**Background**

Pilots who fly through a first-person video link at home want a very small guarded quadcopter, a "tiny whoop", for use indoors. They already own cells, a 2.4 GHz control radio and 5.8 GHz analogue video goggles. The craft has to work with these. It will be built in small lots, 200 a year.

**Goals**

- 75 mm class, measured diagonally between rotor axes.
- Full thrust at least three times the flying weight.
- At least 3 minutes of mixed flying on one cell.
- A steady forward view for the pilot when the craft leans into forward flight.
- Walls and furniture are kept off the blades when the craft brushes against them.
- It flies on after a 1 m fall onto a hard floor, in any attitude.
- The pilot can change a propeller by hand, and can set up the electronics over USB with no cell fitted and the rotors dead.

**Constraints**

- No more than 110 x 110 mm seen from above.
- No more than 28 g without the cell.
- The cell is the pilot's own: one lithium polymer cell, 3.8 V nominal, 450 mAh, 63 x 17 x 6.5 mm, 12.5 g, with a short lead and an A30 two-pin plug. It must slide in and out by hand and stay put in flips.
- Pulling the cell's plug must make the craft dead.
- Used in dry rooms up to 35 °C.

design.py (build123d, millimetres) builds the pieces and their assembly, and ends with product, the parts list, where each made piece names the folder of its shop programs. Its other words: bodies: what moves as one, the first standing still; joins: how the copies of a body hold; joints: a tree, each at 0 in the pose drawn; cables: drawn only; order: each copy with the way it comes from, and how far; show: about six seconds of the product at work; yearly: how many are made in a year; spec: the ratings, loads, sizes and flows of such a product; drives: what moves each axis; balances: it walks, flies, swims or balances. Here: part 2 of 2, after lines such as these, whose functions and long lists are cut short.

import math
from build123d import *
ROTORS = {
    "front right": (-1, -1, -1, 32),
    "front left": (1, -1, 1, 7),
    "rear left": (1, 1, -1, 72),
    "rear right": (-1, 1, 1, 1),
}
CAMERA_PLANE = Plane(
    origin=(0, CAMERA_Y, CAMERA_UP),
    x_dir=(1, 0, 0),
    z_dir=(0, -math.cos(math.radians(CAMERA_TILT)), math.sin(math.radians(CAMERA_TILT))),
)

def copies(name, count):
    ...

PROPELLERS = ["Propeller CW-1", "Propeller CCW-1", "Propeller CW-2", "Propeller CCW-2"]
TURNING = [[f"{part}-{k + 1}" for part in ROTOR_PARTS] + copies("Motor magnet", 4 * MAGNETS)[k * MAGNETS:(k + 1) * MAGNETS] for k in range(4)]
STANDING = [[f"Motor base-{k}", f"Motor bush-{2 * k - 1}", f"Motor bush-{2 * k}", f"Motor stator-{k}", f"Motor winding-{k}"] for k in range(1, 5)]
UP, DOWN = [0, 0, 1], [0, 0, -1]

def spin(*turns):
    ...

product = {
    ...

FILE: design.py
    # The stack screws go in first and stand as studs, on which grommets, guard and mount find their places.
    # Motor, power and transmitter leads are soldered from above before the guard goes on; the camera's three follow the mount,
    # from below through the plate's windows. A thumb backs each motor's foot while its propeller is pressed on or drawn off.
    "order": [
        {"put": ["Frame plate-1"]},
        {"put": copies("Battery strap", 2), "from": DOWN, "travel": 15},
        {"put": ["Battery pad-1"], "from": DOWN, "travel": 10},
        *[{"put": STANDING[k] + TURNING[k], "from": UP, "travel": 20} for k in range(4)],
        {"put": copies("Motor screw", 12), "from": DOWN, "travel": 10},
        {"put": copies("Stack screw", 4), "from": DOWN, "travel": 15},
        {"group": "stack", "steps": [
            {"put": ["Flight board-1"]},
            {"put": ["Processor-1", "USB socket-1"], "from": UP, "travel": 10},
            {"put": copies("Grommet", 4), "from": UP, "travel": 10},
            {"put": ["Foam pad-1"], "from": UP, "travel": 10},
            {"put": ["Video transmitter-1"], "from": UP, "travel": 10},
        ]},
        {"put": ["@stack"], "from": UP, "travel": 20},
        {"put": ["Guard-1"], "from": UP, "travel": 40},
        {"put": ["Video aerial-1", "Video aerial tip-1"], "from": UP, "travel": 15},
        {"group": "camera", "steps": [
            {"put": ["Camera mount-1"]},
            {"put": ["Camera board-1", "Camera holder-1"], "from": list(-CAMERA_PLANE.z_dir), "travel": 20},
            {"put": ["Camera barrel-1", "Camera front lens-1", "Camera inner lens-1"], "from": list(CAMERA_PLANE.z_dir), "travel": 15},
        ]},
        {"put": ["@camera"], "from": UP, "travel": 30},
        {"put": ["Stack nut-1"], "from": UP, "travel": 10},
        {"put": ["Battery plug-1"], "from": [-1, 0, 0], "travel": 20},
        *[{"put": [copy], "path": [[0, 0, 7], [50 * sx, 0, 0]]} for copy, (sx, _, _, _) in zip(PROPELLERS, ROTORS.values())],
    ],
    "show": [
        {"move": spin(1, 1, 1, 1), "seconds": 1.5},
        {"move": spin(5, 5, 5, 5), "seconds": 1.5, "steady": True},
        {"move": spin(8, 8, 10, 10), "seconds": 1.5, "steady": True},
        {"move": spin(13, 11, 15, 13), "seconds": 1.5, "steady": True},
    ],
    "spec": {"grams": 24.5, "volts": 3.8, "size": [99.4, 99.4, None]},
}
